We supply automation parts under our own label to builders of packaging and assembly machines. We need a double-acting air cylinder, with pivoting connections at both ends, to swing clamps, flaps and diverters.

1. Volume: 20,000 a year.
2. It follows ISO 15552 with 50 mm bore and 25 mm stroke: 131 mm between end faces, 40 mm d11 pilots, four M8 mounting threads on a 46.5 mm square at each end, M16 x 1.5 rod thread. Both G1/4 ports face the same side.
3. It moves an 800 N load in either direction at 6 bar and withstands 12 bar.
4. It runs at up to 1 m/s and stops a 9 kg moving mass at either end without a hard knock. The user tunes each end separately, from outside, with a screwdriver. The adjuster cannot come out under pressure. Starting force must not depend on the setting.
5. The machine's rear bracket has an eye 32 -0.2/-0.6 mm wide, of 12 mm radius, on a 12 mm pin. Its base is 30 mm from the pin. The cylinder swings 45 degrees each way.
6. The load has a 16 mm thick tongue with a 16 mm hole. It must come off by hand, with no loose small parts. The distance between pin centres, retracted, is set between 270 and 274 mm.
7. Users fit their own magnetic proximity switches, made for T-slots 5.0 to 5.3 mm at the mouth and 6.5 mm inside. They need a choice of three sides and free adjustment along the stroke.
8. Indoor use, damp and dusty, -20 to 80 °C, air filtered to 40 microns.
9. Complete mass: 2.5 kg at most.
10. The maker is a contract manufacturer with general machining, moulding, pressing, finishing and assembly, and the usual outside foundries, extruders, forges, heat treaters and suppliers of seals, bearings and fasteners.

---

## Forces the cylinder has to make and survive

The bore gives 1,963 mm². The standard's 20 mm rod leaves 1,649 mm² on its side. At 6 bar that is 1,178 N out and 990 N back, so the 800 N load leaves 190 N for friction in the weaker direction.

At 12 bar the forces are 2,356 N out and 1,979 N back. Every piece in the load path between the two pins must carry them.

The moving mass brings ½ × 9 × 1² = 4.5 J to each end. The user's guides should carry its weight, but I size the rod guides for all 9 kg (88 N) hanging on the extended, level rod.

## Holding the body together and leaving room for switches

| Choice | Options | Decision |
|---|---|---|
| Body | round tube with tie rods; extruded profile with corner screws | Profile. Tie rods leave no T-slots, so every switch would need a bracket. |
| Barrel metal | steel; aluminium | Aluminium. The section is about 1,570 mm² x 72 mm. In steel it adds 0.58 kg, which takes the unit to about 2.6 kg. |
| End stop | elastic buffer alone; air cushion and buffer | Both. Stopping 4.5 J in 1 mm means 4,500 N on average, and a buffer cannot be tuned. |
| Caps | milled from bar; pressure die-cast; gravity die-cast | Gravity die-cast. A milled front cap starts as a 64 mm square block 63 mm long and is mostly chips. Pressure casting tends to trap gas in the solid 17.5 mm corners, which drilling then opens. |

The barrel has six slots, 5.3 mm at the mouth and 6.6 mm inside, two on each of three sides. The caps have open recesses in line with them, so switches slide in past the front cap; the rear flange covers the other end. Under pressure, the thinnest wall between slot and bore is 2.4 mm: 1.2 × 25 / 2.4 = 12.5 MPa at 12 bar.

Eight M8 screws join caps and barrel. Pressure puts 2,356 / 4 = 589 N on each. At 14 N m each clamps with 14 / (0.2 × 0.008) = 8.75 kN. That presses the cap at about 130 MPa under the head, which is why the A356 is heat-treated to T6. The screws have long heads with an M8 thread inside, so one corner position holds the cap and also offers the standard's mounting thread.

## A piston that fits around a magnet

The switches need a ring magnet in the piston. It is brittle and cannot spring into a groove, so two identical turned halves close over it. Each half carries one lip seal and one slit acetal guide band.

Piston and stops fix the stroke: 72 mm barrel, less two 5.5 mm spigots, two 1 mm buffer faces and the 34 mm piston, leaves 25 mm.

With the rod out, the fork pin is 133.5 mm ahead of the bush's middle, and the piston's middle is 58.5 mm behind it. The 88 N weight puts 88 × 133.5 / 58.5 = 201 N on the two bands, or 0.5 MPa, and about 290 N on the 20 x 20 mm bush, or 0.7 MPa.

## Stopping softly and starting at full force

A 25 mm plastic boss on each side of the piston enters a lip seal in the cap for about the last 21 mm. The trapped air acts on 1,473 mm². Stopping the mass takes 4.5 / 0.021 = 214 N. With the 1,178 N thrust still pushing, the mean trapped pressure is 1,392 / 1,473 = 0.95 MPa. The peak will be higher and may pass the 1.2 MPa used for barrel and screws, so it must be worked out before release.

The air leaves past an M4 x 0.5 needle. Over 3.5 turns its cone opens the 2.5 mm seat from shut to 2.4 mm². A pressed ring over the needle's head stops it from being screwed out.

With a fixed seal, supply air would first reach only the boss: 491 mm² × 0.6 = 295 N at the rear, too little for 800 N. A separate check valve cures that but needs more drilling in each cap. I let the seal float 0.8 mm. Incoming air lifts it and passes under its heel through π × 27 × 0.8 = 68 mm², more than the port passage's 50 mm², whatever the needle's setting. A snapped-in buffer keeps the seal in place and takes the last contact.

## Connecting to the load and the bracket

The load's tongue asks for a fork: 32 mm square, with a 16.3 mm slot. The pin works at 2,356 / (2 × 199) = 5.9 MPa in shear. A plain pin with circlips needs pliers and has pieces to lose. Instead the pin is riveted to a folding spring clip that snaps over the fork's neck.

Pin centres stand at 272 mm, with 19 mm of rod thread in the fork. At 274 mm, 17 mm remain. At 270 mm the 8 mm lock nut just fits on the thread, with its end at the relief.

At the rear, a die-cast flange carries two lugs with polymer bushes. Beside the bore each lug has 8.6 x 13.4 mm of section: 990 / 115 = 8.6 MPa on the pull. At 45 degrees the flange and its screw heads reach about 11 mm past the pin, 19 mm short of the bracket's base.

## Materials and processes at 20,000 a year

| Piece | Material | Process and what it asks |
|---|---|---|
| Barrel | aluminium 6063-T6 | extruded, sawn, bored, tapped, honed, anodised; constant section |
| Caps | aluminium A356 | gravity die-cast, turned, drilled, painted; 1 degree draft |
| Cap screws | bolt steel 23MnB4 | cold-headed, rolled, tapped, hardened |
| Piston rod | stainless steel 420 | turned and ground; resists damp |
| Piston halves | aluminium 6061-T6 | turned; grooves and magnet seat in one chucking |
| Piston nut | free-cutting steel 11SMnPb30 | turned, socket broached |
| Cushion bosses | acetal | moulded; parted clear of the sliding face |
| Buffers | TPU | moulded; parted at the snap bead |
| Needles, retainers | brass C360 | turned |
| Fork | free-cutting steel 11SMnPb30 | square bar, turned, reamed, slotted |
| Fork pin | steel C10C | cold-headed, riveted |
| Spring clip | spring steel C75S | stamped and formed soft, then hardened |
| Swivel flange | aluminium A380 | pressure die-cast; holds no air, so small pores are harmless |

Seals, O-rings, guide bands, magnet, bushes, lock nut and flange screws are bought. The unit has no cables. Air comes through the two ports, and switch leads are the user's.

## Assembly and service

1. Build the piston on the rod: front boss, front half, magnet, rear half, then the nut with the rear boss.
2. Slide it into the greased barrel.
3. Fit bush, seals, buffers, needles and retainers to the caps. Fit the front cap over a sleeve that covers the rod's thread, then the rear cap. Tighten the screws with thread lock.
4. Once the lock has cured, bolt on the flange at 8 N m.
5. Fit lock nut, fork and pin.

With fork and nut off, the rod seal levers out at a notch in the front cap's boss.

## Check against the brief

| Target | Verdict |
|---|---|
| 20,000 a year | processes suit it; output to be tested in a pilot run |
| ISO 15552 interfaces, ports | met as drawn: 106 + 25 = 131 mm, 39.85 mm pilots (40 d11 is 39.76 to 39.92), M8 on 46.5 mm, M16 x 1.5, both G1/4 on one side |
| 800 N both ways at 6 bar | 1,178 and 990 N before friction; that friction stays under 190 N is to be tested |
| 12 bar | 5.9 to 12.5 MPa in pin, lugs and barrel, whose metals yield at about 160 MPa or more, notches left out; strength and tightness to be tested |
| 9 kg at 1 m/s | to be tested; only the mean pressure is worked out |
| Tuning | access met, through a 4.5 mm hole at each end; whether 3.5 turns suit the 9 kg is to be tested |
| Starting force | 68 mm² past the lifted seal at any setting; that it lifts freely, also at -20 °C, is to be tested |
| Captive adjuster | blocked by the pressed ring, whose hold is to be tested |
| Rear bracket, 45 degrees | met: eye of 31.8 mm at most in a 32 mm gap, 5.5 mm off the flange; base 19 mm clear |
| Tongue, 270 to 274 mm | met, with no thread to spare at 270 mm; the 3 mm relief gives the nut room for length tolerances |
| Release by hand | to be tested; push estimated at 30 N; pin and clip come off as one piece |
| Switches on three sides | slots met; switching to be tested |
| Damp, dust, 40 micron air, -20 to 80 °C | to be tested, mainly seals, buffers and the rod's surface |
| 2.5 kg | about 2.0 kg, an estimate to be weighed |

Weak spots that remain:

- The wall between port thread and neighbouring screw bore is only 1.4 mm, so casting pores there would leak. Every unit is leak-tested.
- The flange screws pull on the cap screws' heads. At 8 N m they take 5 kN of the 8.75 kN clamp, so that torque is a limit.
- The buffers give an estimated 0.5 mm each at 12 bar, which lengthens the stroke to about 26 mm, within the standard's +2/0 mm.
- With the air vented, the cylinder holds no load, so a raised flap can drop on someone's hands. This stays open. The instruction sheet, still to be written, must warn of it and tell machine builders to secure such loads by other means. The buyer has yet to say whether its customers' machines do so or need a rod lock, which this unit lacks.

design.py (build123d, millimetres) builds the pieces and their assembly, and ends with product, the parts list, where each made piece names the folder of its shop programs. Its other words: bodies: what moves as one, the first standing still; joins: how the copies of a body hold; joints: a tree, each at 0 in the pose drawn; after: joints that move first; holds_by: the pair that keeps a setting, or hand, or load; flexible: thin and springy; stops: copies that meet at the end of a range; cables: drawn only; order: each copy with the way it comes from, and how far; show: about six seconds of the product at work; stands: false if it is held, hung or bolted down; mounted: what a wall, door or bench holds; set: formed after fitting; bends: pressed aside as the other moves; limbs: a latch, tab or flap that bends as part of its piece; carries: the load of its use; yearly: how many are made in a year; spec: the ratings, loads, sizes and flows of such a product; turn: leaves its place by turning; drives: what moves each axis; tools: tool points with their payload; tolerances: datums, sizes and fits that matter, by piece. Part 1 of 2:

FILE: design.py
"""Double-acting profile air cylinder to ISO 15552, bore 50, stroke 25, with rod fork and swivel flange.

Round pieces lie along their own Z. Profiles are lists of (radius, z).
"""

import math

from build123d import *


# Cylinder, ISO 15552
BORE, STROKE = 50, 25
SQUARE, SCREW_SQUARE = 64, 46.5
BODY_L = 106 + STROKE
PILOT_D = 39.85  # 40 d11
ROD_OUT = 37  # cap face to rod shoulder, retracted
WORKING_BAR, RATED_BAR = 6, 12
HALF, CORNER = SQUARE / 2, SCREW_SQUARE / 2
CORNERS = [(CORNER, CORNER), (-CORNER, CORNER), (-CORNER, -CORNER), (CORNER, -CORNER)]
SLOTTED_SIDES = (0, -90, 180)  # turned from +Y; the ports are on -X
DRILL_CONE = math.tan(math.radians(31))  # depth of a 118 degree point for each mm of radius
LEAD_IN = math.tan(math.radians(30))
M8, M8_PITCH, M8_CORE = 8, 1.25, 6.8

# Caps: the outer face is z = 0, the barrel lies toward -z
CAP_L, CAP_DRAFT, CAP_EDGE_R = 29.5, 1, 0.5
LOBE_R, LOBE_BLEND = HALF - CORNER, 1
RECESS_FLOOR = 26
RIB_TOP, RIB_W, RIB_L, RIB_RAMP, RIB_DRAFT = 31.8, 14.5, 10, 6.5, 2.5
SHOULDER_AT = 14.7
PORT_PAD_W = 40
CORNER_BORE_D, CORNER_BORE_DEPTH, CORNER_HOLE_D = 13.6, 24.3, 8.5
SPIGOT_D, SPIGOT_L = BORE - 0.1, 5.5
CAP_RING_BORE, CORD = 46, 2  # O-ring 46 x 2
CAP_GROOVE_D, CAP_GROOVE_W, CAP_GROOVE_AT = 46.8, 2.7, 1.2
INNER_FACE = -CAP_L - SPIGOT_L
POCKET_D, POCKET_DEPTH = 27, 30  # 1 mm round the boss and beyond it
GALLERY_D, GALLERY_W, GALLERY_AT = 31, 8, 19  # spreads the port's air round the boss
BUFFER_SEAT_D, BUFFER_SEAT_DEPTH, BUFFER_GROOVE_D, BUFFER_GROOVE_W, BUFFER_GROOVE_AT = 38, 3.5, 39.2, 1.2, 1.5
CUSHION_SEAT_D, CUSHION_SEAT_L = 33, 7  # for a floating cushion seal 25 x 33; open until the buffer closes it
CUSHION_SEAT_DEPTH = BUFFER_SEAT_DEPTH + CUSHION_SEAT_L
PORT_Y, PORT_Z = 8.5, -14
PORT_D, PORT_PITCH, PORT_CORE, PORT_MOUTH = 13.16, 1.337, 11.8, 13.8  # G1/4, ISO 228
PORT_THREAD_L, PORT_DEPTH, PASSAGE_D, PASSAGE_DEPTH = 11, 14, 8, 26
NEEDLE_Y, NEEDLE_Z = -10.5, -19
BYPASS_D, BYPASS_X, BYPASS_Y = 3, -14.3, -10.1  # along the axis, open to the side of the cushion seal's seat
REAR_PILOT_L, REAR_HOLLOW_D, REAR_HOLLOW_DEPTH = 4, 31, 5

# Front boss
BOSS_PILOT_L, BOSS_L, BOSS_ROOT_D, BOSS_TIP_D = 11.5, 28, 37.4, 36.6
BOSS_RELIEF_D, BOSS_RELIEF = 45, 0.2
NOTCH_W, NOTCH_TO, NOTCH_DEPTH = 4.5, 16.7, 5
SEAL_SEAT_D = 30
SEAL_SEAT_DEPTH, SEAL_GROOVE_D, SEAL_GROOVE_W, SEAL_GROOVE_AT = 10.5, 31.6, 2, 2.5
THROAT_D, THROAT_L = 21, 2
BUSH_BORE, BUSH_D, BUSH_L, BUSH_TIGHT = 20, 23, 20, 0.05  # wrapped bush, ISO 3547, in an H7 seat
BUSH_TOP = BOSS_L - SEAL_SEAT_DEPTH - THROAT_L

# Cushion needle: depths from the port face, with the needle shut
RETAINER_D, RETAINER_HOLE, RETAINER_SINK = 8, 4.5, 6.5
RETAINER_L, RETAINER_TIGHT = 4, 0.08  # knurled
NEEDLE_THREAD, NEEDLE_PITCH, NEEDLE_TURNS, NEEDLE_SET = 4, 0.5, 3.5, 1.5  # 4.4 mm stay engaged when fully open
NEEDLE_BORE, NEEDLE_BORE_DEPTH, NEEDLE_LEAD, NEEDLE_TAP_DEPTH, SEAT_D, SEAT_THROUGH = 6.5, 10, 0.6, 17, 2.5, 26
NEEDLE_NECK_D, NEEDLE_HEAD_D, NEEDLE_LAND, NEEDLE_SLOT_W, NEEDLE_SLOT_DEPTH = 4.2, 6.4, 0.6, 1, 1.5
NEEDLE_RING_BORE, NEEDLE_CORD, NEEDLE_GROOVE_D, NEEDLE_GROOVE_W = 4.8, 1, 4.9, 1.4  # O-ring 4.8 x 1
NEEDLE_CONE_D, NEEDLE_CONE_L = 4.6, 1.1  # leads the O-ring over the head
NEEDLE_RELIEF, NEEDLE_RELIEF_D, NEEDLE_THREAD_END = 1, 3.3, 16.2
STEM_D, CONE_AT, TIP_D, TIP_AT = 2.8, 19.3, 1.6, 22.3
NEEDLE_TOP = NEEDLE_TURNS * NEEDLE_PITCH
NEEDLE_HEAD_AT = NEEDLE_TOP + RETAINER_L
NEEDLE_GROOVE_AT = NEEDLE_HEAD_AT + NEEDLE_LAND
NEEDLE_GROOVE_END = NEEDLE_GROOVE_AT + NEEDLE_GROOVE_W
NEEDLE_HEAD_END = NEEDLE_GROOVE_END + NEEDLE_LAND + NEEDLE_CONE_L
NEEDLE_CORE = NEEDLE_THREAD - NEEDLE_PITCH
SEAT_AT = CONE_AT + (TIP_AT - CONE_AT) * (STEM_D - SEAT_D) / (STEM_D - TIP_D)

# Barrel
BARREL_L = BODY_L - 2 * CAP_L
BARREL_W, BARREL_R = 62.6, 9.5
BAND_TOP, BAND_FROM, BAND_TO = 31.7, 15.5, 20
SLOT_AT, SLOT_MOUTH, SLOT_W, SLOT_LIP = 11, 5.3, 6.6, 1.3  # the trade's T-slot for proximity switches, 5.0 to 5.3 by 6.5
BARREL_LEAD, BARREL_THREAD_L = 1.5, 20

# Cap screws
SCREW_HEAD_D, SCREW_HEAD_L, SCREW_SOCKET, SCREW_SOCKET_DEPTH = 13, 24, 8.1, 4.5
SCREW_L, SCREW_TAP_DEPTH, SCREW_DRILL_DEPTH = 22, 17.5, 20

# Piston
BUFFER_PROUD, BUFFER_BORE, BUFFER_NOTCH_W = 1, 30, 6
PISTON_L = BARREL_L - 2 * (SPIGOT_L + BUFFER_PROUD) - STROKE
PISTON_D, PISTON_LAND, PISTON_BORE = 49.2, 1, 14
PISTON_RIM_D, PISTON_CONE_L = 45.6, 2  # the cone leads the lip seal over the rim
LIP_GROOVE_D, LIP_GROOVE_W = 42, 6  # for a lip seal 50 x 42 x 5.5
BAND_SEAT_D, BAND_SEAT_W = 46.9, 4  # ISO 10766 housing 4 x 1.55, one in each half
WEAR_T, WEAR_W, WEAR_SLIT = 1.5, 3.9, 2
MAGNET_D, MAGNET_BORE, MAGNET_W = 46.5, 36, 5
RING_VEE = 2  # the two halves' chamfers squeeze a 14 x 2 O-ring by 16 %
CUSHION_D, CUSHION_L, CUSHION_BORE, CUSHION_NOSE_D, CUSHION_NOSE_L = 25, 30, 18, 23, 2  # the lip shuts 21 mm before each end
BOSS_RING_BORE, BOSS_CORD, BOSS_RING_SEAT_D, BOSS_RING_SEAT_L = 17.5, 1.5, 20.3, 2.4  # O-ring 17.5 x 1.5: no air passes under the boss
COLLAR_L, CUSHION_PLAY = 4, 0.2
SLEEVE_L = CUSHION_L - COLLAR_L
STUB_THREAD, STUB_PITCH, STUB_THREAD_L = 12, 1.25, 16
NUT_TAP_DEPTH, NUT_DRILL_DEPTH, NUT_SOCKET, NUT_SOCKET_DEPTH = 18, 20, 10.1, 6

# Floating cushion seal 25 x 33: its heel is z = 0, the chamber lies toward -z
CHECK_D, CHECK_L, CHECK_LIP_D = 31.4, 5, 24
CHECK_RIBS, CHECK_RIB_D, CHECK_RIB_W, CHECK_NUB = 6, 32.8, 2, 1.2
CHECK_FLOAT = round(CUSHION_SEAT_L - CHECK_L - CHECK_NUB, 1)

# Rod: its shoulder is z = 0
ROD_D = 19.95
ROD_THREAD, ROD_PITCH, ROD_THREAD_L = 16, 1.5, 32
ROD_RELIEF_D, ROD_RELIEF_W = 13.8, 3
FLATS_AF, FLATS_L = 17, 6.5
PISTON_AT = -ROD_OUT + INNER_FACE - BUFFER_PROUD - STROKE  # the piston's front face
ROD_END = PISTON_AT - PISTON_L - STUB_THREAD_L
ROD_SPIN = 24.5
LOCK_NUT_AF, LOCK_NUT_L, LOCK_NUT_SPIN = 24, 8, 40  # ISO 4035

# Fork, DIN 71752 G 16 x 32: its rear face is z = 0
FORK_AT = 13  # from the rod's shoulder
FORK_W, FORK_L, FORK_SLOT, FORK_ROOT, FORK_CROWN_R, FORK_EDGE_R = 32, 83, 16.3, 32, 40, 0.5  # slot 16 +0.7/+0.15, ISO 8140
NECK_D, NECK_L = 26, 24
PIN_AT, PIN_HOLE = 64, 16

# Folding spring pin, DIN 71752 ES: z = 0 lies on the fork's cheek, the neck lies toward +y
PIN_D, PIN_L, PIN_SPIGOT_D = 15.92, 37, 12
RIVET_H, RIVET_DISH_D, RIVET_DISH = 1.4, 11.5, 1.2
CLIP_T, CLIP_BEND_R, CLIP_SLIT, CLIP_HOLE_D = 0.6, 1.2, 0.8, 12.1
LEAF_W, RIM_H, RIM_L, RIM_FOOT = 23.4, 3.6, 37, 0.3
STEP_AT, STEP_ANGLE = 38.8, 50
COLLAR_FROM, COLLAR_TO, COLLAR_SPRING = 45, 63, 7.5
COLLAR_PRELOAD = 1.5  # degrees that the collar is rolled further than it sits
SHORT_ARM_ANGLE, SHORT_ARM_R, FLARE_ANGLE, FLARE_L = 44, 3, 65, 2.5
LONG_ARM_ANGLE, LONG_ARM_R, LONG_ARM_WRAP, CURL_ANGLE, CURL_R = 50, 4, 212, 200, 2.6

# Swivel flange, ISO 15552 MP2: its mounting face is z = 0
FLANGE_T, FLANGE_DRAFT, FLANGE_EDGE_R = 9.5, 1.5, 0.6
FLANGE_SEAT_D, FLANGE_SEAT_DEPTH = 40, 4.5
FLANGE_HOLE_D, FLANGE_BORE_D, FLANGE_GRIP = 9, 14.2, 5
LEDGE_AT, LEDGE_DEPTH = 23, 1.2
LUG_DRAFT, LUG_LEAD = 1, 0.7
LUG_GAP, LUG_SPAN, LUG_ROOT_W, LUG_R, LUG_BLEND = 32, 60, 25.5, 11.3, 1
LUG_MIDDLE = (LUG_GAP + LUG_SPAN) / 4
PIVOT_AT, PIVOT_D = 27, 12
LUG_BORE, LUG_BUSH_L = 14, 12  # polymer bush 12 x 14 x 12, ISO 3547, in an H7 bore
LUG_CORE_W, LUG_CORE_T, LUG_CORE_AT, LUG_CORE_DEPTH = 19, 5, 24.2, 16.5
EJECTOR_D, LUG_EJECTOR_D, EJECTOR_DEPTH = 5.5, 4, 0.2
EJECTOR_MARKS = [(13.5, 0, FLANGE_T), (-13.5, 0, FLANGE_T), (27.5, 9, FLANGE_T - LEDGE_DEPTH)]
FLANGE_SCREW_L = 20


def tan(degrees):
    return math.tan(math.radians(degrees))


def section(points, plane=Plane.XZ):
    """A closed outline; on Plane.XZ it is the half section of a round piece."""
    with BuildSketch(plane) as outline:
        with BuildLine():
            Polyline(*points, close=True)
        make_face()
    return outline.sketch


def strip(plane, steps):
    """The section of bent strip. Steps are (flat, angle, inner radius) along its underside; a positive angle folds up."""
    at, way, up = Vector(0, 0), Vector(1, 0), Vector(0, 1)
    with BuildSketch(plane) as outline:
        with BuildLine():
            Line(at, at + up * CLIP_T)
            for flat, angle, radius in steps:
                for side in (0, CLIP_T):
                    Line(at + up * side, at + up * side + way * flat)
                at += way * flat
                if angle:
                    centre = at + up * (radius + CLIP_T if angle > 0 else -radius)
                    for side in (0, CLIP_T):
                        arm = at + up * side - centre
                        ThreePointArc(*(centre + arm.rotate(Axis.Z, angle * part) for part in (0, 0.5, 1)))
                    at = centre + (at - centre).rotate(Axis.Z, angle)
                    way, up = way.rotate(Axis.Z, angle), up.rotate(Axis.Z, angle)
            Line(at, at + up * CLIP_T)
        make_face()
    return outline.sketch


def port_plane(y, z):
    """On a cap's port face, with Z out of it."""
    return Plane(origin=(-HALF, y, z), x_dir=(0, 0, 1), z_dir=(-1, 0, 0))


def barrel_outline():
    """The extruded section, without its bore and screw channels."""
    with BuildSketch() as outline:
        RectangleRounded(BARREL_W, BARREL_W, BARREL_R)
        with PolarLocations(0, 4):
            with GridLocations(1, BAND_FROM + BAND_TO, 1, 2):
                with Locations((BAND_TOP, 0)):
                    Rectangle(2, BAND_TO - BAND_FROM, align=(Align.MAX, Align.CENTER))
        for side in SLOTTED_SIDES:
            with Locations(Rotation(0, 0, side)):
                with Locations((0, BAND_TOP)):
                    Rectangle(2 * BAND_TO, 2, align=(Align.CENTER, Align.MAX))
                with Locations((SLOT_AT, RECESS_FLOOR), (-SLOT_AT, RECESS_FLOOR)):
                    RectangleRounded(SLOT_W, BAND_TOP - SLOT_LIP - RECESS_FLOOR, 1, align=(Align.CENTER, Align.MIN), mode=Mode.SUBTRACT)
                with Locations((SLOT_AT, BAND_TOP), (-SLOT_AT, BAND_TOP)):
                    Rectangle(SLOT_MOUTH, 4 * SLOT_LIP, mode=Mode.SUBTRACT)
        lips = [v for v in outline.vertices() if abs(max(abs(v.X), abs(v.Y)) - BAND_TOP) < 0.01 and min(abs(v.X), abs(v.Y)) < BAND_FROM - 0.1]
        fillet(lips, 0.5)
    return outline.sketch


def make_barrel():
    with BuildPart() as barrel:
        extrude(barrel_outline(), amount=BARREL_L / 2, both=True)
        end, r = BARREL_L / 2, BORE / 2
        mouth = r + BARREL_LEAD * LEAD_IN
        revolve(section([(0, -end), (mouth, -end), (r, BARREL_LEAD - end), (r, end - BARREL_LEAD), (mouth, end), (0, end)]), Axis.Z, mode=Mode.SUBTRACT)
        with Locations(*CORNERS):
            Hole(M8_CORE / 2)
        for face in (Plane.XY.offset(end), Plane.XY.reverse().offset(end)):
            with Locations(face), Locations(*CORNERS):
                CounterSinkHole(M8 / 2, M8 / 2 + 0.3, BARREL_THREAD_L, 60)
    return barrel.part


def cap_block():
    """The die-cast outside that both caps share: lobes, recesses, ramped ribs and the port face."""
    with BuildPart() as block:
        with BuildSketch(Plane.XY.offset(-CAP_L)) as plan:
            Rectangle(2 * RECESS_FLOOR, 2 * RECESS_FLOOR)
            with Locations((-RIB_TOP, 0)):
                Rectangle(LOBE_R, SCREW_SQUARE, align=(Align.MIN, Align.CENTER))
            with Locations(*CORNERS):
                Circle(LOBE_R)
            fillet([v for v in plan.vertices() if abs(max(abs(v.X), abs(v.Y)) - RECESS_FLOOR) < 0.01], LOBE_BLEND)
        extrude(amount=CAP_L, taper=CAP_DRAFT)
        fillet(block.edges().group_by(Axis.Z)[-1], CAP_EDGE_R)
        foot = RECESS_FLOOR - 1
        levels = [(0, RIB_TOP), (RIB_L, RIB_TOP - RIB_L * tan(CAP_DRAFT)), (RIB_L + RIB_RAMP, foot + 0.1)]
        for side in SLOTTED_SIDES:
            for left, right in ((-CORNER, -SHOULDER_AT), (-RIB_W / 2, RIB_W / 2), (SHOULDER_AT, CORNER)):
                slices = []
                for rise, top in levels:
                    lean = rise * tan(RIB_DRAFT)
                    plane = Plane.XY.rotated((0, 0, side)).offset(rise - CAP_L)
                    slices.append(section([(left + lean, foot), (right - lean, foot), (right - lean, top), (left + lean, top)], plane))
                loft(slices, ruled=True)
        wide, narrow = PORT_PAD_W / 2, PORT_PAD_W / 2 - CAP_L * tan(CAP_DRAFT)
        extrude(section([(-wide, -CAP_L), (wide, -CAP_L), (narrow, 0), (-narrow, 0)], Plane.YZ.offset(-HALF)), amount=2, dir=(1, 0, 0))
    return block.part


SPIGOT = [
    (0, INNER_FACE), (SPIGOT_D / 2 - 0.5, INNER_FACE), (SPIGOT_D / 2, INNER_FACE + 0.5),
    (SPIGOT_D / 2, INNER_FACE + CAP_GROOVE_AT), (CAP_GROOVE_D / 2, INNER_FACE + CAP_GROOVE_AT),
    (CAP_GROOVE_D / 2, INNER_FACE + CAP_GROOVE_AT + CAP_GROOVE_W), (SPIGOT_D / 2, INNER_FACE + CAP_GROOVE_AT + CAP_GROOVE_W),
    (SPIGOT_D / 2, -CAP_L), (0, -CAP_L)]
POCKET = [(d / 2, INNER_FACE + depth) for d, depth in [
    (0, 0), (BUFFER_GROOVE_D, 0), (BUFFER_SEAT_D, 0.8), (BUFFER_SEAT_D, BUFFER_SEAT_DEPTH),
    (CUSHION_SEAT_D + 0.6, BUFFER_SEAT_DEPTH), (CUSHION_SEAT_D, BUFFER_SEAT_DEPTH + 0.3), (CUSHION_SEAT_D, CUSHION_SEAT_DEPTH),
    (POCKET_D, CUSHION_SEAT_DEPTH), (POCKET_D, POCKET_DEPTH), (0, POCKET_DEPTH)]]
POCKET_GROOVES = [(BUFFER_GROOVE_D, BUFFER_GROOVE_W, INNER_FACE + BUFFER_GROOVE_AT), (GALLERY_D, GALLERY_W, INNER_FACE + GALLERY_AT)]
PORT = [(d / 2, -depth) for d, depth in [
    (0, 0), (PORT_MOUTH, 0), (PORT_D, (PORT_MOUTH - PORT_D) / 2), (PORT_D, PORT_THREAD_L), (PORT_CORE, PORT_THREAD_L), (PORT_CORE, PORT_DEPTH),
    (PASSAGE_D, PORT_DEPTH + (PORT_CORE - PASSAGE_D) / 2 * DRILL_CONE), (PASSAGE_D, PASSAGE_DEPTH), (0, PASSAGE_DEPTH)]]
NEEDLE_SEAT = [(d / 2, -depth) for d, depth in [
    (0, 0), (RETAINER_D + 0.6, 0), (RETAINER_D, 0.3), (RETAINER_D, RETAINER_L), (NEEDLE_BORE + 2 * NEEDLE_LEAD * LEAD_IN, RETAINER_L),
    (NEEDLE_BORE, RETAINER_L + NEEDLE_LEAD), (NEEDLE_BORE, NEEDLE_BORE_DEPTH), (NEEDLE_THREAD, NEEDLE_BORE_DEPTH),
    (NEEDLE_THREAD, NEEDLE_TAP_DEPTH), (NEEDLE_CORE, NEEDLE_TAP_DEPTH), (NEEDLE_CORE, SEAT_AT - (NEEDLE_CORE - SEAT_D) / 2 * DRILL_CONE),
    (SEAT_D, SEAT_AT), (SEAT_D, SEAT_THROUGH), (0, SEAT_THROUGH)]]
BYPASS_L = NEEDLE_Z - INNER_FACE - BYPASS_D / 2 * DRILL_CONE  # its point ends on the needle's axis
BYPASS = [(0, INNER_FACE), (BYPASS_D / 2, INNER_FACE), (BYPASS_D / 2, INNER_FACE + BYPASS_L), (0, NEEDLE_Z)]


def cap():
    """A cap without its outer boss: spigot, cushion pocket, port, needle seat, bypass and screw holes."""
    with BuildPart() as body:
        add(cap_block())
        revolve(section(SPIGOT), Axis.Z)
        revolve(section(POCKET), Axis.Z, mode=Mode.SUBTRACT)
        for d, width, z in POCKET_GROOVES:
            with Locations((0, 0, z + width / 2)):
                Cylinder(d / 2, width, mode=Mode.SUBTRACT)
        with BuildSketch():
            Circle(BOSS_RELIEF_D / 2)
            Circle(PILOT_D / 2, mode=Mode.SUBTRACT)
        extrude(amount=-BOSS_RELIEF, mode=Mode.SUBTRACT)
        with Locations(*CORNERS):
            CounterBoreHole(CORNER_HOLE_D / 2, CORNER_BORE_D / 2, CORNER_BORE_DEPTH)
        for profile, plane in ((PORT, port_plane(PORT_Y, PORT_Z)), (NEEDLE_SEAT, port_plane(NEEDLE_Y, NEEDLE_Z)), (BYPASS, Plane((BYPASS_X, BYPASS_Y, 0)))):
            revolve(section(profile, Plane(plane.location * Plane.XZ.location)), Axis(plane.origin, plane.z_dir), mode=Mode.SUBTRACT)
    return body.part


BOSS_STEP = BOSS_PILOT_L + (PILOT_D - BOSS_ROOT_D) / 2
BOSS = [(0, 0), (PILOT_D / 2, 0), (PILOT_D / 2, BOSS_PILOT_L), (BOSS_ROOT_D / 2, BOSS_STEP), (BOSS_TIP_D / 2, BOSS_L - 0.4), (BOSS_TIP_D / 2 - 0.4, BOSS_L), (0, BOSS_L)]
ROD_WAY = [(d / 2, z) for d, z in [
    (0, BOSS_L), (SEAL_SEAT_D + 0.6, BOSS_L), (SEAL_SEAT_D, BOSS_L - 0.5), (SEAL_SEAT_D, BOSS_L - SEAL_GROOVE_AT), (SEAL_GROOVE_D, BOSS_L - SEAL_GROOVE_AT),
    (SEAL_GROOVE_D, BOSS_L - SEAL_GROOVE_AT - SEAL_GROOVE_W), (SEAL_SEAT_D, BOSS_L - SEAL_GROOVE_AT - SEAL_GROOVE_W),
    (SEAL_SEAT_D, BOSS_L - SEAL_SEAT_DEPTH), (THROAT_D, BOSS_L - SEAL_SEAT_DEPTH), (THROAT_D, BUSH_TOP), (BUSH_D, BUSH_TOP),
    (BUSH_D, INNER_FACE + POCKET_DEPTH + 1), (BUSH_D + 1, INNER_FACE + POCKET_DEPTH), (0, INNER_FACE + POCKET_DEPTH)]]


def seal_notch():
    """Where a screwdriver levers the rod seal out."""
    with BuildPart() as notch:
        with BuildSketch(Plane.XY.offset(BOSS_L - NOTCH_DEPTH)):
            with Locations((-NOTCH_TO, 0)):
                RectangleRounded(NOTCH_W, NOTCH_W - 0.3, 0.5, align=(Align.MIN, Align.CENTER))
        extrude(amount=NOTCH_DEPTH + 1, taper=-2.5)
    return notch.part


def make_front_cap():
    with BuildPart() as front:
        add(cap())
        revolve(section(BOSS), Axis.Z)
        revolve(section(ROD_WAY), Axis.Z, mode=Mode.SUBTRACT)
        add(seal_notch(), mode=Mode.SUBTRACT)
    return front.part


REAR_PILOT = [(0, 0), (PILOT_D / 2, 0), (PILOT_D / 2, REAR_PILOT_L - 0.6), (PILOT_D / 2 - 0.6, REAR_PILOT_L), (0, REAR_PILOT_L)]
REAR_HOLLOW = [
    (0, REAR_PILOT_L + 1), (REAR_HOLLOW_D / 2 + 0.1, REAR_PILOT_L + 1), (REAR_HOLLOW_D / 2 - 0.5, REAR_PILOT_L - REAR_HOLLOW_DEPTH + 1),
    (REAR_HOLLOW_D / 2 - 1.5, REAR_PILOT_L - REAR_HOLLOW_DEPTH), (0, REAR_PILOT_L - REAR_HOLLOW_DEPTH)]


def make_rear_cap():
    with BuildPart() as rear:
        add(cap())
        revolve(section(REAR_PILOT), Axis.Z)
        revolve(section(REAR_HOLLOW), Axis.Z, mode=Mode.SUBTRACT)
    return rear.part


def screw_socket():
    """Twelve points, which also take a hexagon key of 8."""
    with BuildSketch() as socket:
        for turn in (0, 30):
            RegularPolygon(SCREW_SOCKET / 2, 6, major_radius=False, rotation=turn)
    return socket.sketch


def make_cap_screw():
    """Its long head takes the M8 screws of the mountings."""
    r, top = SCREW_HEAD_D / 2, SCREW_HEAD_L
    with BuildPart() as screw:
        revolve(section([(0, -SCREW_L), (M8 / 2 - 0.7, -SCREW_L), (M8 / 2, 0.7 - SCREW_L), (M8 / 2, 0), (r - 0.2, 0), (r, 0.2), (r, top - 0.5), (r - 0.5, top), (0, top)]), Axis.Z)
        with BuildSketch(Plane.XY.offset(top)):
            add(screw_socket())
        extrude(amount=-SCREW_SOCKET_DEPTH, mode=Mode.SUBTRACT)
        hole = [(0, 0), (9.4, 0), (M8, 0.7), (M8, SCREW_TAP_DEPTH), (M8_CORE, SCREW_TAP_DEPTH), (M8_CORE, SCREW_DRILL_DEPTH), (0, SCREW_DRILL_DEPTH + M8_CORE / 2 * DRILL_CONE)]
        revolve(section([(d / 2, top - depth) for d, depth in hole]), Axis.Z, mode=Mode.SUBTRACT)
    return screw.part


STUB_D, SLEEVE_D = PISTON_BORE - 0.04, CUSHION_BORE - 0.1
STUB_END = PISTON_AT - PISTON_L + 0.5
STUB_RELIEF_D, STUB_RELIEF_W = 10.2, 2.5
ROD = [(d / 2, z) for d, z in [
    (0, ROD_THREAD_L), (ROD_THREAD - 2.4, ROD_THREAD_L), (ROD_THREAD, ROD_THREAD_L - 1.2), (ROD_THREAD, ROD_RELIEF_W), (ROD_RELIEF_D, ROD_RELIEF_W),
    (ROD_RELIEF_D, 0), (ROD_D - 1.2, 0), (ROD_D, -1.5), (ROD_D, PISTON_AT + SLEEVE_L), (SLEEVE_D, PISTON_AT + SLEEVE_L),
    (SLEEVE_D, PISTON_AT + 0.3), (SLEEVE_D - 0.6, PISTON_AT), (STUB_D, PISTON_AT), (STUB_D, STUB_END + 1), (STUB_D - 1, STUB_END),
    (STUB_RELIEF_D, STUB_END), (STUB_RELIEF_D, STUB_END - STUB_RELIEF_W), (STUB_THREAD, STUB_END - STUB_RELIEF_W),
    (STUB_THREAD, ROD_END + 1), (STUB_THREAD - 2, ROD_END), (0, ROD_END)]]


def make_piston_rod():
    with BuildPart() as rod:
        revolve(section(ROD), Axis.Z)
        with BuildSketch():
            with GridLocations(1, FLATS_AF + ROD_D, 1, 2):
                Rectangle(ROD_D, ROD_D)
        extrude(amount=-FLATS_L, mode=Mode.SUBTRACT)
    return rod.part


HALF_L = PISTON_L / 2
MAGNET_SEAT_D, MAGNET_SEAT_W = MAGNET_BORE - 0.1, MAGNET_W + 0.2
BAND_SEAT_AT = MAGNET_SEAT_W / 2 + PISTON_LAND
LIP_GROOVE_AT = BAND_SEAT_AT + BAND_SEAT_W + PISTON_LAND
PISTON_HALF = [(d / 2, z) for d, z in [
    (PISTON_BORE + 0.6, HALF_L), (PISTON_RIM_D - 2 * PISTON_CONE_L, HALF_L), (PISTON_RIM_D, HALF_L - PISTON_CONE_L), (PISTON_RIM_D, LIP_GROOVE_AT + LIP_GROOVE_W),
    (PISTON_D, LIP_GROOVE_AT), (PISTON_D, MAGNET_SEAT_W / 2 + 0.4), (PISTON_D - 0.8, MAGNET_SEAT_W / 2),
    (MAGNET_SEAT_D, MAGNET_SEAT_W / 2), (MAGNET_SEAT_D, 0.4), (MAGNET_SEAT_D - 0.8, 0),
    (PISTON_BORE + 2 * RING_VEE, 0), (PISTON_BORE, RING_VEE), (PISTON_BORE, HALF_L - 0.3)]]
PISTON_GROOVES = [(BAND_SEAT_D, BAND_SEAT_W, BAND_SEAT_AT), (LIP_GROOVE_D, LIP_GROOVE_W, LIP_GROOVE_AT)]


def make_piston_half():
    with BuildPart() as half:
        revolve(section(PISTON_HALF), Axis.Z)
        for d, width, z in PISTON_GROOVES:
            with BuildSketch(Plane.XY.offset(z)):
                Circle(BORE / 2)
                Circle(d / 2, mode=Mode.SUBTRACT)
            extrude(amount=width, mode=Mode.SUBTRACT)
    return half.part


NUT_CORE = STUB_THREAD - STUB_PITCH + 0.05
NUT_PILOT_D = NUT_SOCKET - 0.1
PISTON_NUT = [(d / 2, z) for d, z in [
    (NUT_PILOT_D, NUT_DRILL_DEPTH + (NUT_CORE - NUT_PILOT_D) / 2 * DRILL_CONE), (NUT_PILOT_D, CUSHION_L),
    (ROD_D - 1, CUSHION_L), (ROD_D, CUSHION_L - 0.5), (ROD_D, SLEEVE_L), (SLEEVE_D, SLEEVE_L), (SLEEVE_D, 0.3), (SLEEVE_D - 0.6, 0),
    (STUB_THREAD + 0.6, 0), (STUB_THREAD, 0.3), (STUB_THREAD, NUT_TAP_DEPTH), (NUT_CORE, NUT_TAP_DEPTH), (NUT_CORE, NUT_DRILL_DEPTH)]]


def make_piston_nut():
    """A sleeve nut that also carries the rear cushion boss. The stub and its thread lock close its bore."""
    with BuildPart() as nut:
        revolve(section(PISTON_NUT), Axis.Z)
        with BuildSketch(Plane.XY.offset(CUSHION_L)):
            RegularPolygon(NUT_SOCKET / 2, 6, major_radius=False)
        extrude(amount=-NUT_SOCKET_DEPTH, mode=Mode.SUBTRACT)
    return nut.part


CUSHION_BOSS = [(d / 2, z) for d, z in [
    (CUSHION_BORE + 0.4, BOSS_RING_SEAT_L), (BOSS_RING_SEAT_D, BOSS_RING_SEAT_L), (BOSS_RING_SEAT_D, 0.6), (BOSS_RING_SEAT_D + 0.7, 0),
    (CUSHION_D, 0), (CUSHION_D - 0.5, CUSHION_L - CUSHION_NOSE_L), (CUSHION_NOSE_D, CUSHION_L),
    (ROD_D + 0.3, CUSHION_L), (ROD_D + 0.2, SLEEVE_L - CUSHION_PLAY), (CUSHION_BORE, SLEEVE_L - CUSHION_PLAY)]]


def make_cushion_boss():
    with BuildPart() as boss:
        revolve(section(CUSHION_BOSS), Axis.Z)
    return boss.part


def make_wear_band():
    """A slit guide ring of even wall, which lies on its groove's floor over its whole width."""
    with BuildPart() as band:
        with BuildSketch():
            Circle(BAND_SEAT_D / 2 + WEAR_T)
            Circle(BAND_SEAT_D / 2, mode=Mode.SUBTRACT)
            Rectangle(BORE, WEAR_SLIT, align=(Align.MIN, Align.CENTER), mode=Mode.SUBTRACT)
        extrude(amount=WEAR_W / 2, both=True)
    return band.part


# The seals' lips are drawn free, so they stand into the faces that they press on.
PISTON_SEAL = [(LIP_GROOVE_D / 2 + r, z) for r, z in [
    (0.3, 0), (3.8, 0), (3.8, 1.5), (4.4, 4.9), (3.9, 5.5), (3.4, 5.5), (2.3, 2.2), (1.7, 2.2), (0.8, 5.5), (0.1, 5.5), (-0.3, 4.9), (0, 1.5), (0, 0.3)]]
ROD_SEAL = [(BUSH_BORE / 2 + r, z) for r, z in [
    (1.6, 0), (5, 0), (5, -2.6), (5.7, -2.6), (5.7, -3.6), (5, -4.4), (5, -6.5), (5.5, -9.6), (4.9, -10.2), (4.1, -10.2), (3.1, -6), (2.3, -6),
    (1, -10.2), (0.2, -10.2), (-0.3, -9.6), (0.5, -6), (0.5, -2.2), (-0.2, 0.3), (0.5, 0.5), (1.1, -1.2), (1.5, -1.2)]]
CUSHION_SEAL = [(d / 2, z) for d, z in [
    (CHECK_D, 0), (CUSHION_D + 0.8, 0), (CUSHION_D + 0.8, -1.8), (CHECK_LIP_D, 0.8 - CHECK_L), (CHECK_LIP_D + 0.7, 0.2 - CHECK_L), (CHECK_LIP_D + 1.6, 0.2 - CHECK_L),
    (CUSHION_D + 2.6, -2.4), (CUSHION_D + 3.2, -2.4), (CUSHION_D + 3.8, -CHECK_L), (CHECK_D, -CHECK_L)]]
CHECK_RIB = [(d / 2, z) for d, z in [(CUSHION_D + 4, -0.8), (CHECK_D, -0.8), (CHECK_RIB_D, -1.5), (CHECK_RIB_D, -CHECK_L - CHECK_NUB), (CUSHION_D + 4, -CHECK_L - CHECK_NUB)]]
BEAD_D, BEAD_AT = BUFFER_GROOVE_D - 0.2, BUFFER_GROOVE_AT + 0.05
BUFFER = [(d / 2, z) for d, z in [
    (BUFFER_BORE, BUFFER_SEAT_DEPTH), (BUFFER_SEAT_D - 0.6, BUFFER_SEAT_DEPTH), (BUFFER_SEAT_D, BUFFER_GROOVE_AT + BUFFER_GROOVE_W),
    (BEAD_D, BEAD_AT + 0.3), (BEAD_D, BEAD_AT), (BUFFER_SEAT_D, BEAD_AT), (BUFFER_SEAT_D, 0), (BUFFER_SEAT_D - 0.4, -BUFFER_PROUD),
    (CUSHION_SEAT_D, -BUFFER_PROUD), (CUSHION_SEAT_D - 1, 0), (BUFFER_BORE + 0.3, 0)]]


def make_piston_seal():
    with BuildPart() as seal:
        revolve(section(PISTON_SEAL), Axis.Z)
    return seal.part


def make_rod_seal():
    """Wiper outside, pressure lips inside, and a bead that snaps into the boss."""
    with BuildPart() as seal:
        revolve(section(ROD_SEAL), Axis.Z)
    return seal.part


def make_cushion_seal():
    """A floating check valve. Outflow presses its heel on the seat's floor and its lip on the boss.
    Inflow moves it 0.8 mm, until its nubs meet the buffer, and passes under the heel and between the ribs: 68 mm2 at the narrowest."""
    with BuildPart() as seal:
        revolve(section(CUSHION_SEAL), Axis.Z)
        for n in range(CHECK_RIBS):
            extrude(section(CHECK_RIB, Plane.XZ.rotated((0, 0, 360 * n / CHECK_RIBS))), amount=CHECK_RIB_W / 2, both=True)
    return seal.part


def make_buffer():
    """It stops the piston and keeps the cushion seal in. Four notches let air reach the whole piston while it rests here."""
    with BuildPart() as buffer:
        revolve(section(BUFFER), Axis.Z)
        w = BUFFER_NOTCH_W / 2
        for plane in (Plane.XZ, Plane.YZ):
            extrude(section([(-w, 0), (w, 0), (w + 1, -2), (-w - 1, -2)], plane), amount=BUFFER_GROOVE_D, both=True, mode=Mode.SUBTRACT)
    return buffer.part


NEEDLE = [(d / 2, -depth) for d, depth in [
    (0, NEEDLE_TOP), (NEEDLE_NECK_D - 0.4, NEEDLE_TOP), (NEEDLE_NECK_D, NEEDLE_TOP + 0.2), (NEEDLE_NECK_D, NEEDLE_HEAD_AT), (NEEDLE_HEAD_D, NEEDLE_HEAD_AT),
    (NEEDLE_HEAD_D, NEEDLE_GROOVE_AT), (NEEDLE_GROOVE_D, NEEDLE_GROOVE_AT), (NEEDLE_GROOVE_D, NEEDLE_GROOVE_END),
    (NEEDLE_HEAD_D, NEEDLE_GROOVE_END), (NEEDLE_HEAD_D, NEEDLE_HEAD_END - NEEDLE_CONE_L), (NEEDLE_CONE_D, NEEDLE_HEAD_END),
    (NEEDLE_RELIEF_D, NEEDLE_HEAD_END), (NEEDLE_RELIEF_D, NEEDLE_HEAD_END + NEEDLE_RELIEF), (NEEDLE_THREAD, NEEDLE_HEAD_END + NEEDLE_RELIEF),
    (NEEDLE_THREAD, NEEDLE_THREAD_END - 0.3), (NEEDLE_THREAD - 0.6, NEEDLE_THREAD_END), (STEM_D, NEEDLE_THREAD_END), (STEM_D, CONE_AT), (TIP_D, TIP_AT), (0, TIP_AT)]]


def make_cushion_needle():
    with BuildPart() as needle:
        revolve(section(NEEDLE), Axis.Z)
        with BuildSketch(Plane.XY.offset(-NEEDLE_TOP)):
            Rectangle(NEEDLE_HEAD_D, NEEDLE_SLOT_W)
        extrude(amount=-NEEDLE_SLOT_DEPTH, mode=Mode.SUBTRACT)
    return needle.part


RETAINER_FIT = RETAINER_D + RETAINER_TIGHT
RETAINER = [(d / 2, z) for d, z in [
    (RETAINER_SINK, 0), (RETAINER_FIT, 0), (RETAINER_FIT, 0.3 - RETAINER_L), (RETAINER_FIT - 0.3, -RETAINER_L),
    (RETAINER_HOLE, -RETAINER_L), (RETAINER_HOLE, (RETAINER_HOLE - RETAINER_SINK) / 2)]]


def make_needle_retainer():
    with BuildPart() as retainer:
        revolve(section(RETAINER), Axis.Z)
    return retainer.part


FORK_DIAGONAL_R = FORK_W / math.sqrt(2) + 0.5
FORK_SHOULDER = NECK_L + (FORK_DIAGONAL_R - NECK_D / 2) * LEAD_IN
CROWN_CENTRE = FORK_L - math.sqrt(FORK_CROWN_R**2 - (FORK_SLOT / 2) ** 2)


def crown(r):
    """How far the fork's spherical tip reaches at radius r."""
    return CROWN_CENTRE + math.sqrt(FORK_CROWN_R**2 - r**2)


def make_fork():
    with BuildPart() as fork:
        with BuildSketch(Plane.XZ):
            with BuildLine():
                Polyline((0, crown(0)), (0, 0), (NECK_D / 2 - 0.8, 0), (NECK_D / 2, 0.8), (NECK_D / 2, NECK_L), (FORK_DIAGONAL_R, FORK_SHOULDER), (FORK_DIAGONAL_R, crown(FORK_DIAGONAL_R)))
                RadiusArc((FORK_DIAGONAL_R, crown(FORK_DIAGONAL_R)), (0, crown(0)), -FORK_CROWN_R)
            make_face()
        revolve(axis=Axis.Z)
        with BuildSketch():
            RectangleRounded(FORK_W, FORK_W, FORK_EDGE_R)
        extrude(amount=crown(0) + 1, mode=Mode.INTERSECT)
        with Locations((0, 0, FORK_ROOT)):
            Box(2 * FORK_W, FORK_SLOT, FORK_L, align=(Align.CENTER, Align.CENTER, Align.MIN), mode=Mode.SUBTRACT)
        with Locations(Plane.XY.reverse()):
            CounterSinkHole(ROD_THREAD / 2, ROD_THREAD / 2 + 0.6, FORK_ROOT + 1, 90)
        for side in (1, -1):
            with Locations(Plane((0, side * FORK_W / 2, PIN_AT), z_dir=(0, side, 0))):
                CounterSinkHole(PIN_HOLE / 2, PIN_HOLE / 2 + 0.4, FORK_W / 2, 90)
    return fork.part


PIN_SHANK = [(0, -PIN_L), (PIN_D / 2 - 1.2, -PIN_L), (PIN_D / 2, 1.2 - PIN_L), (PIN_D / 2, 0), (PIN_SPIGOT_D / 2, 0)]


def make_fork_pin():
    """As riveted: its hollow spigot is rolled over the clip."""
    top = CLIP_T + RIVET_H
    with BuildPart() as pin:
        with BuildSketch(Plane.XZ):
            with BuildLine():
                Polyline((0, top - RIVET_DISH), *PIN_SHANK, (PIN_SPIGOT_D / 2, CLIP_T), (PIN_D / 2, CLIP_T), (PIN_D / 2, top - 0.8))
                RadiusArc((PIN_D / 2, top - 0.8), (PIN_D / 2 - 0.8, top), -0.8)
                Polyline((PIN_D / 2 - 0.8, top), (RIVET_DISH_D / 2, top), (RIVET_DISH_D / 2 - 2, top - RIVET_DISH), (0, top - RIVET_DISH))
            make_face()
        revolve(axis=Axis.Z)
    return pin.part


STEP_DROP = (FORK_W - NECK_D) / 2
RIM_R = LEAF_W / 2 - CLIP_T
LEAF_FLAT = RIM_R - CLIP_BEND_R
RIM = [(LEAF_FLAT, 90, CLIP_BEND_R), (RIM_H - CLIP_BEND_R - CLIP_T, 0, 0)]
STEP_FLAT = (STEP_DROP - (2 * CLIP_BEND_R + CLIP_T) * (1 - math.cos(math.radians(STEP_ANGLE)))) / math.sin(math.radians(STEP_ANGLE))
STEP_END = STEP_AT + (2 * CLIP_BEND_R + CLIP_T) * math.sin(math.radians(STEP_ANGLE)) + STEP_FLAT * math.cos(math.radians(STEP_ANGLE))
SHORT_FLAT = (NECK_D / 2 - SHORT_ARM_R) * tan(SHORT_ARM_ANGLE / 2)
LONG_FLAT = (NECK_D / 2 - LONG_ARM_R) * tan(LONG_ARM_ANGLE / 2)
TAIL = [(STEP_AT, -STEP_ANGLE, CLIP_BEND_R), (STEP_FLAT, STEP_ANGLE, CLIP_BEND_R), (COLLAR_TO - STEP_END, 0, 0)]
SHORT_ARM = [(SHORT_FLAT, -SHORT_ARM_ANGLE, SHORT_ARM_R), (SHORT_FLAT - 1, FLARE_ANGLE, CLIP_BEND_R), (FLARE_L, 0, 0)]
LONG_ARM = [(LONG_FLAT, -LONG_ARM_ANGLE, LONG_ARM_R), (LONG_FLAT, LONG_ARM_ANGLE - LONG_ARM_WRAP, NECK_D / 2), (1, CURL_ANGLE, CURL_R)]
NOSE_R, NOSE_HALF_W = RIM_R - 0.2, LEAF_FLAT - 0.3
LEAF_END = COLLAR_FROM - CLIP_SLIT
TAIL_OUTLINE = [(LEAF_FLAT, CLIP_SLIT), (LEAF_FLAT, LEAF_END), (LONG_FLAT, LEAF_END), (LONG_FLAT, COLLAR_TO),
                (-SHORT_FLAT, COLLAR_TO), (-SHORT_FLAT, LEAF_END), (-LEAF_FLAT, LEAF_END), (-LEAF_FLAT, CLIP_SLIT)]


def make_spring_clip():
    """A rimmed leaf on the cheek, a step, and a collar that snaps sideways over the fork's neck."""
    with BuildPart() as clip:
        extrude(strip(Plane.YZ, TAIL), amount=LEAF_FLAT, both=True)
        extrude(section(TAIL_OUTLINE, Plane.XY), amount=FORK_W, both=True, mode=Mode.INTERSECT)
        with BuildSketch():
            Circle(NOSE_R)
            Rectangle(2 * NOSE_HALF_W, 2 * NOSE_R, mode=Mode.INTERSECT)
        extrude(amount=CLIP_T)
        for side in (1, -1):
            across = Plane(x_dir=(side, 0, 0), origin=(0, CLIP_SLIT, 0), z_dir=(0, -side, 0))
            extrude(strip(across, RIM), amount=RIM_L - CLIP_SLIT, dir=(0, 1, 0))
            collar = Plane((0, COLLAR_FROM, -STEP_DROP), across.x_dir, across.z_dir)
            extrude(strip(collar, LONG_ARM if side > 0 else SHORT_ARM), amount=COLLAR_TO - COLLAR_FROM, dir=(0, 1, 0))
        # The rim is rolled round the nose from one side instead of drawn
        with BuildSketch(Plane.XZ):
            with Locations((-LEAF_W / 2, RIM_H)):
                Rectangle(CLIP_T, RIM_H - RIM_FOOT, align=(Align.MIN, Align.MAX))
        revolve(axis=Axis.Z, revolution_arc=180)
        with Locations((-LEAF_W / 2, 0, RIM_H)):
            Box(CLIP_T, CLIP_SLIT, RIM[1][0], align=(Align.MIN, Align.MIN, Align.MAX))
        Hole(CLIP_HOLE_D / 2)
    return clip.part


def lug_mouth(side):
    """Outside a lug, with Z into its bore."""
    return Plane((0, side * LUG_SPAN / 2, PIVOT_AT), z_dir=(0, -side, 0))


def flange_block():
    """The swivel flange's die-cast shape, without what is machined."""
    with BuildPart() as block:
        with BuildSketch():
            RectangleRounded(SQUARE, SQUARE, LOBE_R)
        extrude(amount=FLANGE_T, taper=FLANGE_DRAFT)
        fillet(block.edges().group_by(Axis.Z)[-1], FLANGE_EDGE_R)
        with BuildSketch(Plane.XY.offset(FLANGE_T - LEDGE_DEPTH)):
            with GridLocations(2 * LEDGE_AT + HALF, 1, 2, 1):
                Rectangle(HALF, SCREW_SQUARE)
            with Locations(*CORNERS):
                Circle(LOBE_R + 0.1, mode=Mode.SUBTRACT)
        extrude(amount=LEDGE_DEPTH, mode=Mode.SUBTRACT)
        ledges = block.edges().filter_by_position(Axis.Z, FLANGE_T - LEDGE_DEPTH - 0.01, FLANGE_T - LEDGE_DEPTH + 0.01).filter_by(Axis.Y)
        fillet([e for e in ledges if abs(e.center().X) > HALF - 1], FLANGE_EDGE_R)
        rise, foot = PIVOT_AT - FLANGE_T, LUG_ROOT_W / 2
        lean = math.acos(LUG_R / math.hypot(foot, rise)) - math.atan2(rise, foot)
        touch = (LUG_R * math.cos(lean), PIVOT_AT + LUG_R * math.sin(lean))
        for side in (1, -1):
            with BuildPart():
                with BuildSketch(Plane.XZ):
                    with BuildLine():
                        Polyline((-touch[0], touch[1]), (-foot, FLANGE_T), (foot, FLANGE_T), touch)
                        ThreePointArc(touch, (0, PIVOT_AT + LUG_R), (-touch[0], touch[1]))
                    make_face()
                extrude(amount=HALF, dir=(0, side, 0))
                thin = HALF * tan(LUG_DRAFT)
                inner, outer = side * LUG_GAP / 2, side * LUG_SPAN / 2
                wedge = [(inner, FLANGE_T), (outer, FLANGE_T), (outer - side * thin, FLANGE_T + HALF), (inner + side * thin, FLANGE_T + HALF)]
                extrude(section(wedge, Plane.YZ), amount=HALF, both=True, mode=Mode.INTERSECT)
        fillet([e for e in block.edges() if e.bounding_box().max.Z > FLANGE_T + 1 and e.bounding_box().size.Y < 1], LUG_BLEND)
        plate = block.faces().filter_by(Plane.XY).filter_by_position(Axis.Z, FLANGE_T - 0.1, FLANGE_T + 0.1)[0]
        fillet(plate.inner_wires().edges(), LUG_BLEND)
        with BuildSketch(Plane.XY.offset(FLANGE_GRIP)):
            with Locations(*CORNERS):
                Circle(FLANGE_BORE_D / 2)
        extrude(amount=FLANGE_T - FLANGE_GRIP + 1, taper=-4, mode=Mode.SUBTRACT)
        fillet(block.edges().filter_by_position(Axis.Z, FLANGE_GRIP - 0.01, FLANGE_GRIP + 0.01).filter_by(GeomType.CIRCLE), 0.5)
        for side in (1, -1):
            with Locations(lug_mouth(side)):
                Cone(LUG_BORE / 2 + LUG_LEAD, LUG_BORE / 2 - 0.4, LUG_LEAD + 0.4, align=(Align.CENTER, Align.CENTER, Align.MIN), mode=Mode.SUBTRACT)
        with Locations(*EJECTOR_MARKS):
            Cylinder(EJECTOR_D / 2, 2 * EJECTOR_DEPTH, mode=Mode.SUBTRACT)
        with Locations(*[(0, side * LUG_MIDDLE, PIVOT_AT + LUG_R) for side in (1, -1)]):
            Cylinder(LUG_EJECTOR_D / 2, 3 * EJECTOR_DEPTH, mode=Mode.SUBTRACT)
    return block.part


def lug_cores():
    """The hollows in the lugs' roots, from 1 mm outside the mounting face."""
    with BuildPart() as cores:
        with BuildSketch(Plane.XY.offset(-1)):
            with GridLocations(1, 2 * LUG_CORE_AT, 1, 2):
                RectangleRounded(LUG_CORE_W, LUG_CORE_T, 2)
        extrude(amount=LUG_CORE_DEPTH + 1, taper=2.5)
        fillet(cores.edges().group_by(Axis.Z)[-1], 1)
    return cores.part


FLANGE_SEAT = [(0, 0), (FLANGE_SEAT_D / 2 + 0.5, 0), (FLANGE_SEAT_D / 2, 0.5), (FLANGE_SEAT_D / 2, FLANGE_SEAT_DEPTH), (0, FLANGE_SEAT_DEPTH)]


def make_swivel_flange():
    with BuildPart() as flange:
        add(flange_block())
        add(lug_cores(), mode=Mode.SUBTRACT)
        revolve(section(FLANGE_SEAT), Axis.Z, mode=Mode.SUBTRACT)
        with Locations(*CORNERS):
            Hole(FLANGE_HOLE_D / 2)
        with Locations(Plane((0, 0, PIVOT_AT), z_dir=(0, 1, 0))):
            Hole(LUG_BORE / 2)
    return flange.part


LUG_BUSH_D = LUG_BORE + 0.08
LUG_BUSH = [(d / 2, z - LUG_BUSH_L / 2) for d, z in [
    (PIVOT_D, 0.3), (PIVOT_D + 0.5, 0), (LUG_BUSH_D - 0.5, 0), (LUG_BUSH_D, 0.6), (LUG_BUSH_D, LUG_BUSH_L), (PIVOT_D + 0.5, LUG_BUSH_L), (PIVOT_D, LUG_BUSH_L - 0.3)]]


def make_lug_bush():
    with BuildPart() as bush:
        revolve(section(LUG_BUSH), Axis.Z)
    return bush.part

def make_rod_bush():
    with BuildPart() as bush:
        Cylinder((BUSH_D + BUSH_TIGHT) / 2, BUSH_L, align=(Align.CENTER, Align.CENTER, Align.MAX))
        Hole(BUSH_BORE / 2)
        chamfer(bush.edges().filter_by(GeomType.CIRCLE), 0.3)
    return bush.part


def make_ring_magnet():
    with BuildPart() as magnet:
        Cylinder(MAGNET_D / 2, MAGNET_W)
        Hole(MAGNET_BORE / 2)
    return magnet.part


def o_ring(bore, cord):
    with BuildPart() as ring:
        Torus((bore + cord) / 2, cord / 2)
    return ring.part


def make_cap_o_ring():
    return o_ring(CAP_RING_BORE, CORD)


def make_piston_o_ring():
    return o_ring(PISTON_BORE, CORD)


def make_needle_o_ring():
    return o_ring(NEEDLE_RING_BORE, NEEDLE_CORD)


def make_boss_o_ring():
    return o_ring(BOSS_RING_BORE, BOSS_CORD)


def make_lock_nut():
    r = LOCK_NUT_AF / 2
    with BuildPart() as nut:
        with BuildSketch():
            RegularPolygon(r, 6, major_radius=False)
        extrude(amount=LOCK_NUT_L)
        bevel = 2 * LEAD_IN
        revolve(section([(ROD_THREAD / 2, 0), (r - 0.1, 0), (r + 1.9, bevel), (r + 1.9, LOCK_NUT_L - bevel), (r - 0.1, LOCK_NUT_L), (ROD_THREAD / 2, LOCK_NUT_L)]), Axis.Z, mode=Mode.INTERSECT)
    return nut.part


def make_flange_screw():
    """ISO 4762 M8."""
    with BuildPart() as screw:
        revolve(section([(0, -FLANGE_SCREW_L), (3.4, -FLANGE_SCREW_L), (M8 / 2, 0.6 - FLANGE_SCREW_L), (M8 / 2, 0), (6.5, 0), (6.5, 7.2), (5.8, 8), (0, 8)]), Axis.Z)
        with BuildSketch(Plane.XY.offset(8)):
            RegularPolygon(3, 6, major_radius=False)
        extrude(amount=-4.4, mode=Mode.SUBTRACT)
    return screw.part


# Places. The rod points to -y, and the cylinder lies on a slotted side with its ports toward -x.
FLIP = Rotation(180, 0, 0)
FRONT = Location((0, 0, HALF), (90, 0, 0))
REAR = FRONT * Pos(0, 0, -BODY_L) * FLIP
CAPS = (FRONT, REAR)
ON_ROD = FRONT * Location((0, 0, ROD_OUT), (0, 0, ROD_SPIN))
PISTON = ON_ROD * Pos(0, 0, PISTON_AT - HALF_L)
HALVES = (PISTON, PISTON * FLIP)
FORK = ON_ROD * Pos(0, 0, FORK_AT)
CHEEK = FORK * Location((0, FORK_W / 2, PIN_AT), (-90, 0, 0))
NEEDLE_MOUTHS = [end * port_plane(NEEDLE_Y, NEEDLE_Z).location for end in CAPS]
NEEDLES = [mouth * Pos(0, 0, NEEDLE_SET * NEEDLE_PITCH) for mouth in NEEDLE_MOUTHS]

if __name__ == "__main__":
    cap_screw, flange_screw, lug_bush = make_cap_screw(), make_flange_screw(), make_lug_bush()
    piston_half, piston_seal, wear_band, cushion_boss = make_piston_half(), make_piston_seal(), make_wear_band(), make_cushion_boss()
    cushion_seal, buffer, cap_o_ring, boss_o_ring = make_cushion_seal(), make_buffer(), make_cap_o_ring(), make_boss_o_ring()
    needle, needle_o_ring, retainer = make_cushion_needle(), make_needle_o_ring(), make_needle_retainer()
    assembly = Compound(children=[
        FRONT * Pos(0, 0, -BODY_L / 2) * make_barrel(),  # Barrel-1
        FRONT * make_front_cap(),  # Front cap-1
        REAR * make_rear_cap(),  # Rear cap-1
        *[end * Pos(x, y, -CORNER_BORE_DEPTH) * cap_screw for end in CAPS for x, y in CORNERS],  # Cap screw
        FRONT * Pos(0, 0, BUSH_TOP) * make_rod_bush(),  # Rod bush-1
        FRONT * Pos(0, 0, BOSS_L) * make_rod_seal(),  # Rod seal-1
        *[end * Pos(0, 0, INNER_FACE + CAP_GROOVE_AT + CAP_GROOVE_W / 2) * cap_o_ring for end in CAPS],  # Cap O-ring
        *[end * Pos(0, 0, INNER_FACE + CUSHION_SEAT_DEPTH) * cushion_seal for end in CAPS],  # Cushion seal
        *[end * Pos(0, 0, INNER_FACE) * buffer for end in CAPS],  # Buffer
        *[place * needle for place in NEEDLES],  # Cushion needle
        *[place * Pos(0, 0, -(NEEDLE_GROOVE_AT + NEEDLE_GROOVE_END) / 2) * needle_o_ring for place in NEEDLES],  # Needle O-ring
        *[mouth * retainer for mouth in NEEDLE_MOUTHS],  # Needle retainer
        ON_ROD * make_piston_rod(),  # Piston rod-1
        *[half * piston_half for half in HALVES],  # Piston half
        *[half * Pos(0, 0, LIP_GROOVE_AT) * piston_seal for half in HALVES],  # Piston seal
        *[half * Pos(0, 0, HALF_L) * cushion_boss for half in HALVES],  # Cushion boss
        *[half * Pos(0, 0, HALF_L + BOSS_RING_SEAT_L - 1) * boss_o_ring for half in HALVES],  # Boss O-ring
        PISTON * make_piston_o_ring(),  # Piston O-ring-1
        PISTON * make_ring_magnet(),  # Ring magnet-1
        *[half * Pos(0, 0, BAND_SEAT_AT + BAND_SEAT_W / 2) * wear_band for half in HALVES],  # Wear band
        HALVES[1] * Pos(0, 0, HALF_L) * make_piston_nut(),  # Piston nut-1
        FORK * Location((0, 0, -LOCK_NUT_L), (0, 0, LOCK_NUT_SPIN - ROD_SPIN)) * make_lock_nut(),  # Lock nut-1
        FORK * make_fork(),  # Fork-1
        CHEEK * make_fork_pin(),  # Fork pin-1
        CHEEK * make_spring_clip(),  # Spring clip-1
        REAR * make_swivel_flange(),  # Swivel flange-1
        *[REAR * Location((0, side * LUG_MIDDLE, PIVOT_AT), (-90 * side, 0, 0)) * lug_bush for side in (1, -1)],  # Lug bush
        *[REAR * Pos(x, y, FLANGE_GRIP) * flange_screw for x, y in CORNERS],  # Flange screw
    ])


def point(place, x=0, y=0, z=0):
    return [round(v, 3) for v in (place * Pos(x, y, z)).position]


def copies(name, *numbers):
    return [f"{name}-{n}" for n in numbers]


def thread(male, d, pitch, start, end):
    return {"male": male, "d": d, "pitch": pitch, "from": list(start), "to": list(end)}


def put(names, way, travel):
    return {"put": [names] if isinstance(names, str) else names, "from": way, "travel": travel}


AHEAD, BEHIND, PORT_SIDE = [0, -1, 0], [0, 1, 0], [-1, 0, 0]
PIN_WAY = [round(v, 5) for v in Plane(CHEEK).z_dir]
PASSIVATED, GREEN = "#c5bf9e zinc steel", "#12703c plastic"
PISTON_AREA, ROD_SIDE_AREA = math.pi / 4 * BORE**2, math.pi / 4 * (BORE**2 - BUSH_BORE**2)
NEEDLE_RANGE = [-360 * NEEDLE_SET, 360 * (NEEDLE_TURNS - NEEDLE_SET)]
NEEDLE_ENDS = [(1, "front"), (2, "rear")]
CAP_THREADS = [
    thread(False, PORT_D, PORT_PITCH, (-HALF, PORT_Y, PORT_Z), (PORT_THREAD_L - HALF, PORT_Y, PORT_Z)),
    thread(False, NEEDLE_THREAD, NEEDLE_PITCH, (NEEDLE_BORE_DEPTH - HALF, NEEDLE_Y, NEEDLE_Z), (NEEDLE_TAP_DEPTH - HALF, NEEDLE_Y, NEEDLE_Z))]
CAP_FITS = [
    {"at": [0, SPIGOT_D / 2, -CAP_L - 1], "size": "h8"},
    {"at": [0, CAP_GROOVE_D / 2, INNER_FACE + CAP_GROOVE_AT + 1], "size": "h9", "ra": 0.8},
    {"at": [RETAINER_L / 2 - HALF, NEEDLE_Y, NEEDLE_Z + RETAINER_D / 2], "size": "H7"}]
CYCLE = [
    {"move": {"rear check": CHECK_FLOAT, "front check": 0}, "seconds": 0.1}, {"move": {"stroke": STROKE}, "seconds": 0.7},
    {"move": {"rear check": 0, "front check": CHECK_FLOAT}, "seconds": 0.1}, {"move": {"stroke": 0}, "seconds": 0.7}]
CAP_DATUMS = [[0, RECESS_FLOOR + 2, -CAP_L], CAP_FITS[0]["at"]]
